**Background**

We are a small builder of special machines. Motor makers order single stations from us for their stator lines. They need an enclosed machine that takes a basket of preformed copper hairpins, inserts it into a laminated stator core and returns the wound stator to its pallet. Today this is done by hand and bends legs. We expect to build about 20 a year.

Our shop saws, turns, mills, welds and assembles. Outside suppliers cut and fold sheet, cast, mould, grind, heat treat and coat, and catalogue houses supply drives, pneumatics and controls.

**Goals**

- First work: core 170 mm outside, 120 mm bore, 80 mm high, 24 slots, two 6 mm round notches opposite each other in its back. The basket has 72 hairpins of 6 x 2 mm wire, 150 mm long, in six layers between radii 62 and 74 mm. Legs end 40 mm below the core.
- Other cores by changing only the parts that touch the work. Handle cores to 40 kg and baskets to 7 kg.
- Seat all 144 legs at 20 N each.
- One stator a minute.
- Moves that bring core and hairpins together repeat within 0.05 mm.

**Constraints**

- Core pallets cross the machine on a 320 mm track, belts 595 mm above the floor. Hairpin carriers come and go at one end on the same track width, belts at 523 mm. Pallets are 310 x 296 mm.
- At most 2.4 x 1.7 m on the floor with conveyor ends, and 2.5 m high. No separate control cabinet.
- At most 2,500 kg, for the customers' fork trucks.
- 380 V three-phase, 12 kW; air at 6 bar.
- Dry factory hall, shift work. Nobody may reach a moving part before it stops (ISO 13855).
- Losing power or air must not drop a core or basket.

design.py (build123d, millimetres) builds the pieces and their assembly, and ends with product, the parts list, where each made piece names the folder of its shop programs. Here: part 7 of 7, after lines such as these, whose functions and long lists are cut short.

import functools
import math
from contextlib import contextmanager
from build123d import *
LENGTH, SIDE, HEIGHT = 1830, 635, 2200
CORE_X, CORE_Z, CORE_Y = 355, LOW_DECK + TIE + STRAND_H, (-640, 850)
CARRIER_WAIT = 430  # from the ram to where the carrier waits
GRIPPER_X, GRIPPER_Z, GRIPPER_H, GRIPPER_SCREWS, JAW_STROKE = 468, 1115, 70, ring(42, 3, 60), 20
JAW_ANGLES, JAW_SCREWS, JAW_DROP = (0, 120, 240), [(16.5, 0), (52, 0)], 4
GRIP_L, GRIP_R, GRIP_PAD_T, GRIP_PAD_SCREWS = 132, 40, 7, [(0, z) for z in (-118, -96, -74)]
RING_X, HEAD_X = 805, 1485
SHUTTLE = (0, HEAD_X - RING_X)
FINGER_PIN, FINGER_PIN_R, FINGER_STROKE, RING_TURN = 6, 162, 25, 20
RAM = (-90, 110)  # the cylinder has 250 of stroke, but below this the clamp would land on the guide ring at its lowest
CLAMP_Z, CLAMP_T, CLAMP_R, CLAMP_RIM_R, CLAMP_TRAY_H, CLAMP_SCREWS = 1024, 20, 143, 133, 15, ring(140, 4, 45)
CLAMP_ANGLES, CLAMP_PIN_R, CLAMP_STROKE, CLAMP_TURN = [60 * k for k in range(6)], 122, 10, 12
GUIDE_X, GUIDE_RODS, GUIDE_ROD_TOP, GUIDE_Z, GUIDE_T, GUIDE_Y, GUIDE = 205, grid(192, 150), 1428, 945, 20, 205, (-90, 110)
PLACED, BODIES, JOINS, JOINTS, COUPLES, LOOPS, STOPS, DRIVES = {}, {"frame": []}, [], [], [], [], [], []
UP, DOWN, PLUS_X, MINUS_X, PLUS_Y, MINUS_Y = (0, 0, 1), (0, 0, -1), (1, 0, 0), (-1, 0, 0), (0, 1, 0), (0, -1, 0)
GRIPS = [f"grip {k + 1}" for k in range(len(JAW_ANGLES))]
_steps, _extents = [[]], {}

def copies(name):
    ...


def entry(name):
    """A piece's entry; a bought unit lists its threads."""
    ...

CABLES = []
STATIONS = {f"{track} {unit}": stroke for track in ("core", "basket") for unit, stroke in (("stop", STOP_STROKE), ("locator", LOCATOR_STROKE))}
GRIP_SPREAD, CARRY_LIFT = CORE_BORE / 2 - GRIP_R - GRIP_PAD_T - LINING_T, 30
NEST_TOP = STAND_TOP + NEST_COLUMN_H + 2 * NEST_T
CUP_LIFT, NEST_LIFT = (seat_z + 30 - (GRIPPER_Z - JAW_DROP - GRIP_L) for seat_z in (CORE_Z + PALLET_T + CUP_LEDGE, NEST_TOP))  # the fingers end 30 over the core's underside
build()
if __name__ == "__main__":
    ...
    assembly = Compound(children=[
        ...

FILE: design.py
        *copies("Ring cover"),  # Ring cover
        *copies("Track riser"),  # Track riser
        *copies("Screw M8x50"),  # Screw M8x50
        *copies("Track shield"),  # Track shield
        *copies("Front hatch screen"),  # Front hatch screen
        *copies("Back hatch screen"),  # Back hatch screen
        *copies("Post plate"),  # Post plate
        *copies("Long gantry post"),  # Long gantry post
        *copies("Short gantry post"),  # Short gantry post
        *copies("Gantry beam"),  # Gantry beam
        *copies("Gantry tie"),  # Gantry tie
        *copies("Beam cap"),  # Beam cap
        *copies("Beam foot"),  # Beam foot
        *copies("Rail pad"),  # Rail pad
        *copies("Jack block"),  # Jack block
        *copies("Set screw M8x12"),  # Set screw M8x12
        *copies("Cable tray"),  # Cable tray
        *copies("Button screw M5x10"),  # Button screw M5x10
        *copies("Rail bar"),  # Rail bar
        *copies("Drive shelf"),  # Drive shelf
        *copies("Carriage plate"),  # Carriage plate
        *copies("Lift bush"),  # Lift bush
        *copies("Camera"),  # Camera
        *copies("Screw M4x20"),  # Screw M4x20
        *copies("Lift plate"),  # Lift plate
        *copies("Lift rod"),  # Lift rod
        *copies("Screw M8x30"),  # Screw M8x30
        *copies("Lift screw"),  # Lift screw
        *copies("Lift nut"),  # Lift nut
        *copies("Gripper spacer"),  # Gripper spacer
        *copies("Gripper"),  # Gripper
        *copies("Gripper jaw"),  # Gripper jaw
        *copies("Screw M8x110"),  # Screw M8x110
        *copies("Grip finger"),  # Grip finger
        *copies("Grip pad"),  # Grip pad
        *copies("Grip lining"),  # Grip lining
        *copies("Thrust bearing 15 inner ring"),  # Thrust bearing 15 inner ring
        *copies("Thrust bearing 15 outer ring"),  # Thrust bearing 15 outer ring
        *copies("Lock nut M15"),  # Lock nut M15
        *copies("Lift bearing cap"),  # Lift bearing cap
        *copies("Screw pulley"),  # Screw pulley
        *copies("Set screw M5x10"),  # Set screw M5x10
        *copies("Belt idler post"),  # Belt idler post
        *copies("Belt idler"),  # Belt idler
        *copies("Motor standoff"),  # Motor standoff
        *copies("Lift motor plate"),  # Lift motor plate
        *copies("Geared motor"),  # Geared motor
        *copies("Geared output"),  # Geared output
        *copies("Motor pulley"),  # Motor pulley
        *copies("Screw M5x100"),  # Screw M5x100
        *copies("Lift belt"),  # Lift belt
        *copies("Tie bar"),  # Tie bar
        *copies("Button screw M8x25"),  # Button screw M8x25
        *copies("Chain upright"),  # Chain upright
        *copies("Screw M5x30"),  # Screw M5x30
        *copies("Chain arm"),  # Chain arm
        *copies("Chain bracket"),  # Chain bracket
        *copies("Chain gusset"),  # Chain gusset
        *copies("Travel nut bracket"),  # Travel nut bracket
        *copies("Screw M8x35"),  # Screw M8x35
        *copies("Screw cover"),  # Screw cover
        *copies("Cover end"),  # Cover end
        *copies("Button screw M4x10"),  # Button screw M4x10
        *copies("Head post foot"),  # Head post foot
        *copies("Head post"),  # Head post
        *copies("Head post cap"),  # Head post cap
        *copies("Bridge"),  # Bridge
        *copies("Bridge rib"),  # Bridge rib
        *copies("Dowel 8x45"),  # Dowel 8x45
        *copies("Diamond pin 8x45"),  # Diamond pin 8x45
        *copies("Crown plate"),  # Crown plate
        *copies("Ram bush"),  # Ram bush
        *copies("Large cylinder foot"),  # Large cylinder foot
        *copies("Ram sleeve"),  # Ram sleeve
        *copies("Ram barrel"),  # Ram barrel
        *copies("Screw M10x35"),  # Screw M10x35
        *copies("Column"),  # Column
        *copies("Top plate"),  # Top plate
        *copies("Screw M16x220"),  # Screw M16x220
        *copies("Ram top bush"),  # Ram top bush
        *copies("Ram plate"),  # Ram plate
        *copies("Load cell"),  # Load cell
        *copies("Buffer"),  # Buffer
        *copies("Ram rod"),  # Ram rod
        *copies("Pusher rod"),  # Pusher rod
        *copies("Small cylinder foot"),  # Small cylinder foot
        *copies("Pusher sleeve"),  # Pusher sleeve
        *copies("Pusher barrel"),  # Pusher barrel
        *copies("Screw M5x45"),  # Screw M5x45
        *copies("Pusher plate"),  # Pusher plate
        *copies("Pusher bush"),  # Pusher bush
        *copies("Tool sleeve"),  # Tool sleeve
        *copies("Tool collar"),  # Tool collar
        *copies("Press ring"),  # Press ring
        *copies("Crown mandrel"),  # Crown mandrel
        *copies("Leg disc rod"),  # Leg disc rod
        *copies("Guide rod cap"),  # Guide rod cap
        *copies("Button screw M8x20"),  # Button screw M8x20
        *copies("Countersunk screw M6x45"),  # Countersunk screw M6x45
        *copies("Leg disc"),  # Leg disc
        *copies("Countersunk screw M8x25"),  # Countersunk screw M8x25
        *copies("Ram rod cap"),  # Ram rod cap
        *copies("Pusher screw"),  # Pusher screw
        *copies("Pusher nut"),  # Pusher nut
        *copies("Pusher tube"),  # Pusher tube
        *copies("Small retainer"),  # Small retainer
        *copies("Thrust bearing 12 inner ring"),  # Thrust bearing 12 inner ring
        *copies("Thrust bearing 12 outer ring"),  # Thrust bearing 12 outer ring
        *copies("Lock nut M12"),  # Lock nut M12
        *copies("Small cylinder housing"),  # Small cylinder housing
        *copies("Coupling 10 to 14"),  # Coupling 10 to 14
        *copies("Pusher motor"),  # Pusher motor
        *copies("Pusher rotor"),  # Pusher rotor
        *copies("Screw M20x45"),  # Screw M20x45
        *copies("Clamp plate"),  # Clamp plate
        *copies("Clamp jaw"),  # Clamp jaw
        *copies("Jaw lining"),  # Jaw lining
        *copies("Jaw pin"),  # Jaw pin
        *copies("Clamp cam"),  # Clamp cam
        *copies("Clamp tray"),  # Clamp tray
        *copies("Clamp cylinder bracket"),  # Clamp cylinder bracket
        *copies("Clamp cylinder"),  # Clamp cylinder
        *copies("Clamp piston"),  # Clamp piston
        *copies("Rod lock"),  # Rod lock
        *copies("Screw M6x70"),  # Screw M6x70
        *copies("Clamp yoke"),  # Clamp yoke
        *copies("Dowel 10x30"),  # Dowel 10x30
        *copies("Shoulder plate"),  # Shoulder plate
        *copies("Guide bush"),  # Guide bush
        *copies("Guide sleeve"),  # Guide sleeve
        *copies("Guide barrel"),  # Guide barrel
        *copies("Hanger"),  # Hanger
        *copies("Button screw M8x35"),  # Button screw M8x35
        *copies("Screw M8x55"),  # Screw M8x55
        *copies("Guide plate"),  # Guide plate
        *copies("Guide tray"),  # Guide tray
        *copies("Guide cam"),  # Guide cam
        *copies("Guide finger"),  # Guide finger
        *copies("Guide cover"),  # Guide cover
        *copies("Guide rod"),  # Guide rod
        *copies("Slide bracket"),  # Slide bracket
        *copies("Back slide"),  # Back slide
        *copies("Back slide motor"),  # Back slide motor
        *copies("Back slide car"),  # Back slide car
        *copies("Slide arm"),  # Slide arm
        *copies("Dowel 10x20"),  # Dowel 10x20
        *copies("Front slide"),  # Front slide
        *copies("Front slide motor"),  # Front slide motor
        *copies("Front slide car"),  # Front slide car
        *copies("Guide screw"),  # Guide screw
        *copies("Guide nut"),  # Guide nut
        *copies("Guide tube"),  # Guide tube
        *copies("Ram screw"),  # Ram screw
        *copies("Ram nut"),  # Ram nut
        *copies("Ram tube"),  # Ram tube
        *copies("Large retainer"),  # Large retainer
        *copies("Large cylinder housing"),  # Large cylinder housing
        *copies("Coupling 17 to 22"),  # Coupling 17 to 22
        *copies("Ram motor"),  # Ram motor
        *copies("Ram output"),  # Ram output
        *copies("Screw M8x140"),  # Screw M8x140
        *copies("Stay"),  # Stay
        *copies("Cable duct"),  # Cable duct
        *copies("Screw M10x25"),  # Screw M10x25
        *copies("Dowel 8x35"),  # Dowel 8x35
        *copies("Front top rail"),  # Front top rail
        *copies("Near top rail"),  # Near top rail
        *copies("Far top rail"),  # Far top rail
        *copies("Back top rail"),  # Back top rail
        *copies("Roof rail"),  # Roof rail
        *copies("Long guard post"),  # Long guard post
        *copies("Short guard post"),  # Short guard post
        *copies("Bay transom"),  # Bay transom
        *copies("End transom"),  # End transom
        *copies("Hatch rail"),  # Hatch rail
        *copies("Bay sill"),  # Bay sill
        *copies("Hatch sill"),  # Hatch sill
        *copies("End sill"),  # End sill
        *copies("Far sill"),  # Far sill
        *copies("Hatch light curtain"),  # Hatch light curtain
        *copies("Hatch filler"),  # Hatch filler
        *copies("Bay light"),  # Bay light
        *copies("End light"),  # End light
        *copies("Door catch"),  # Door catch
        *copies("Door switch"),  # Door switch
        *copies("Side door stile"),  # Side door stile
        *copies("Side door rail"),  # Side door rail
        *copies("Side door pane"),  # Side door pane
        *copies("Countersunk screw M4x35"),  # Countersunk screw M4x35
        *copies("Door actuator"),  # Door actuator
        *copies("Door strike"),  # Door strike
        *copies("Door washer"),  # Door washer
        *copies("Door top washer"),  # Door top washer
        *copies("Dowel 6x55"),  # Dowel 6x55
        *copies("End door stile"),  # End door stile
        *copies("End door rail"),  # End door rail
        *copies("End door pane"),  # End door pane
        *copies("Rear door stile"),  # Rear door stile
        *copies("Rear door pane"),  # Rear door pane
        *copies("Hatch door stile"),  # Hatch door stile
        *copies("Hatch door rail"),  # Hatch door rail
        *copies("Hatch door pane"),  # Hatch door pane
        *copies("Screw M5x10"),  # Screw M5x10
        *copies("End pane"),  # End pane
        *copies("Stop button"),  # Stop button
        *copies("Stop button nut"),  # Stop button nut
        *copies("Isolator"),  # Isolator
        *copies("Tunnel side"),  # Tunnel side
        *copies("Tunnel roof"),  # Tunnel roof
        *copies("End light curtain"),  # End light curtain
        *copies("Button screw M4x12"),  # Button screw M4x12
        *copies("Tunnel spacer"),  # Tunnel spacer
        *copies("Button screw M5x25"),  # Button screw M5x25
        *copies("Core strand"),  # Core strand
        *copies("Outer drive cheek"),  # Outer drive cheek
        *copies("Drive wall"),  # Drive wall
        *copies("Core belt"),  # Core belt
        *copies("Inner drive cheek"),  # Inner drive cheek
        *copies("Black track tie"),  # Black track tie
        *copies("Dowel 8x40"),  # Dowel 8x40
        *copies("Diamond pin 8x40"),  # Diamond pin 8x40
        *copies("Core cup"),  # Core cup
        *copies("Screw M6x50"),  # Screw M6x50
        *copies("Near roof pane"),  # Near roof pane
        *copies("Middle roof pane"),  # Middle roof pane
        *copies("Far roof pane"),  # Far roof pane
        *copies("Side skirt"),  # Side skirt
        *copies("Skirt clip"),  # Skirt clip
        *copies("Panel lock"),  # Panel lock
    ])

    product = {
        "name": "Enclosed hairpin insertion machine",
        "yearly": 20,
        "pieces": {name: entry(name) for name in PLACED},
        "bodies": BODIES,
        "joins": JOINS,
        "joints": JOINTS,
        "stops": STOPS,
        "loops": LOOPS,
        "couples": COUPLES,
        "drives": DRIVES,
        "tools": [
            {"on": "Gripper-1", "at": [GRIPPER_X, 0, GRIPPER_Z - JAW_DROP - GRIP_L], "payload_kg": 40},
            {"on": "Nest disc-2", "at": [RING_X, 0, NEST_TOP], "payload_kg": 40},  # the core stands on it, round the pilot; the ring's fingers only back the legs
            {"on": "Clamp plate-1", "at": [HEAD_X, 0, CLAMP_Z], "payload_kg": 7},
        ],

        # Rails. 380 V three-phase, 12 kW: isolator, gland, 25 A breaker with filter, two safety contactors in series and three branch breakers (4 x 4 mm2).
        #   Each branch breaker, 10 A, feeds one group from drive to drive (4 x 2.5 mm2): 1 ram drive and servo drives 8 and 9; 2 servo drives 4 to 7 and inverter 2; 3 the rest.
        #   24 V 20 A: the power supply behind the breaker feeds PLC, safety controller, fan, and the logic and brakes of the same three groups (3 A at most), each through a 4 A fuse of its own.
        #   Air, 6 bar, 200 l/min: inlet, air unit with dump valve, valve island.
        # Earth: from the breaker to the earth bar, and on in 6 mm2 to seven studs; each motor's cable has an earth core.
        # Servo motors, each with power, absolute encoder and, on the upright axes, brake in one hybrid cable (4 x 0.75 mm2, 8.4 A peak, and two pairs):
        #   servo drive 1 shuttle, under the deck; 2 lift, up the front gantry post and through the tray's loop; 4 travel, up the back gantry post;
        #   3 front slide, 5 front pusher and 6 near guide cylinder, up the front head post; 7 back slide, 8 back pusher and 9 far guide cylinder, up the back one.
        # Ram motor: ram drive; power (4 x 1.5 mm2, 16 A peak), encoder and brake have a cable each, up the front head post.
        # Conveyor motors: inverter 1 core conveyor, over the back hatch's sill; inverter 2 basket conveyor, through a gland in the far skirt.
        # PLC inputs, a cable each: two pallet stops, two locators, ring and clamp cylinder switches, jaw sensors, load cell, camera, air pressure, pendant.
        # Valves 1 and 2 work the pallet stops, 3 the ring cylinder, 4 the gripper, 5 the clamp cylinder, 6 its rod lock, 7 and 8 the locators. The drives take EtherCAT from the PLC.
        # Two stop buttons, the pendant's stop, the six door switches in series and three light curtains: two channels each to the safety controller. It stops in category 1:
        #   at once it dumps the air, cuts the valve island's supply and has the drives brake at peak torque (travel and shuttle stand in 0.05 s);
        #   after 0.1 s it drops both contactors and safe torque off, which runs in two channels from drive to drive. The brakes fall in,
        #   the gripper's spring holds the core, and the rod lock holds the basket. No curtain is muted: a pallet passes one only while all other axes stand.
        "cables": CABLES,
        "order": _steps[0],
        "show": [
            {"move": {**STATIONS, "travel": CORE_X - GRIPPER_X, "guide": GUIDE[0], "ram": -23, "pusher": 4}, "seconds": 0.4},  # the pallets are located; the head comes down, round the basket and into it
            {"move": {"lift": CUP_LIFT, "basket clamp": CLAMP_TURN, "guide cam": RING_TURN}, "seconds": 0.3},  # jaws press its crowns on the mandrel, fingers slide in between its legs
            {"move": dict.fromkeys(GRIPS, GRIP_SPREAD), "seconds": 0.1},  # the gripper spreads in the core
            {"move": {"lift": 0, "ram": RAM[1], "guide": 43, "basket locator": 0}, "seconds": 0.3},
            {"move": {"travel": RING_X - GRIPPER_X, "basket conveyor": CARRIER_WAIT}, "seconds": 0.4},  # the carrier waits in the tunnel
            {"move": {"lift": NEST_LIFT}, "seconds": 0.2},
            {"move": dict.fromkeys(GRIPS, 0), "seconds": 0.1},  # the core stands keyed on the nest
            {"move": {"lift": CARRY_LIFT}, "seconds": 0.2},
            {"move": {"shuttle": SHUTTLE[1]}, "seconds": 0.5},
            {"move": {"ram": 80, "guide": -17}, "seconds": 0.2},  # the fingers comb down to the legs' tips, just over the core
            {"move": {"ram": 45}, "seconds": 0.2},  # the legs enter the slots
            {"move": {"basket clamp": 0, "guide cam": 0}, "seconds": 0.2},
            {"move": {"ram": -10, "pusher": -30, "leg disc": 75}, "seconds": 0.3},  # and are pressed home, while the leg disc stays on the core
            {"move": {"ring cam": RING_TURN, "pusher": 0, "leg disc": 0, "ram": RAM[1], "guide": 80}, "seconds": 0.3},  # the lower fingers back their ends
            {"move": {"shuttle": 0}, "seconds": 0.5},
            {"move": {"lift": NEST_LIFT, "ring cam": 0}, "seconds": 0.2},
            {"move": dict.fromkeys(GRIPS, GRIP_SPREAD), "seconds": 0.1},
            {"move": {"lift": CARRY_LIFT}, "seconds": 0.2},
            {"move": {"travel": CORE_X - GRIPPER_X}, "seconds": 0.3},
            {"move": {"lift": CUP_LIFT}, "seconds": 0.3},
            {"move": dict.fromkeys(GRIPS, 0), "seconds": 0.1},  # the stator stands on the cup's ledge
            {"move": {"lift": 0, "core stop": 0, "core locator": 0}, "seconds": 0.3},
            {"move": {"core conveyor": 690}, "seconds": 0.4},  # and leaves
        ],
        "spec": {
            "size": [None, None, HEIGHT], "grams": 2_200_000, "volts": 380, "watts": 12000,
            "loads": [{"on": "Press ring-1", "newtons": 2880, "way": UP}, {"on": "Nest disc-2", "newtons": 2880, "way": DOWN}],  # 144 legs at 20 N
        },
    }
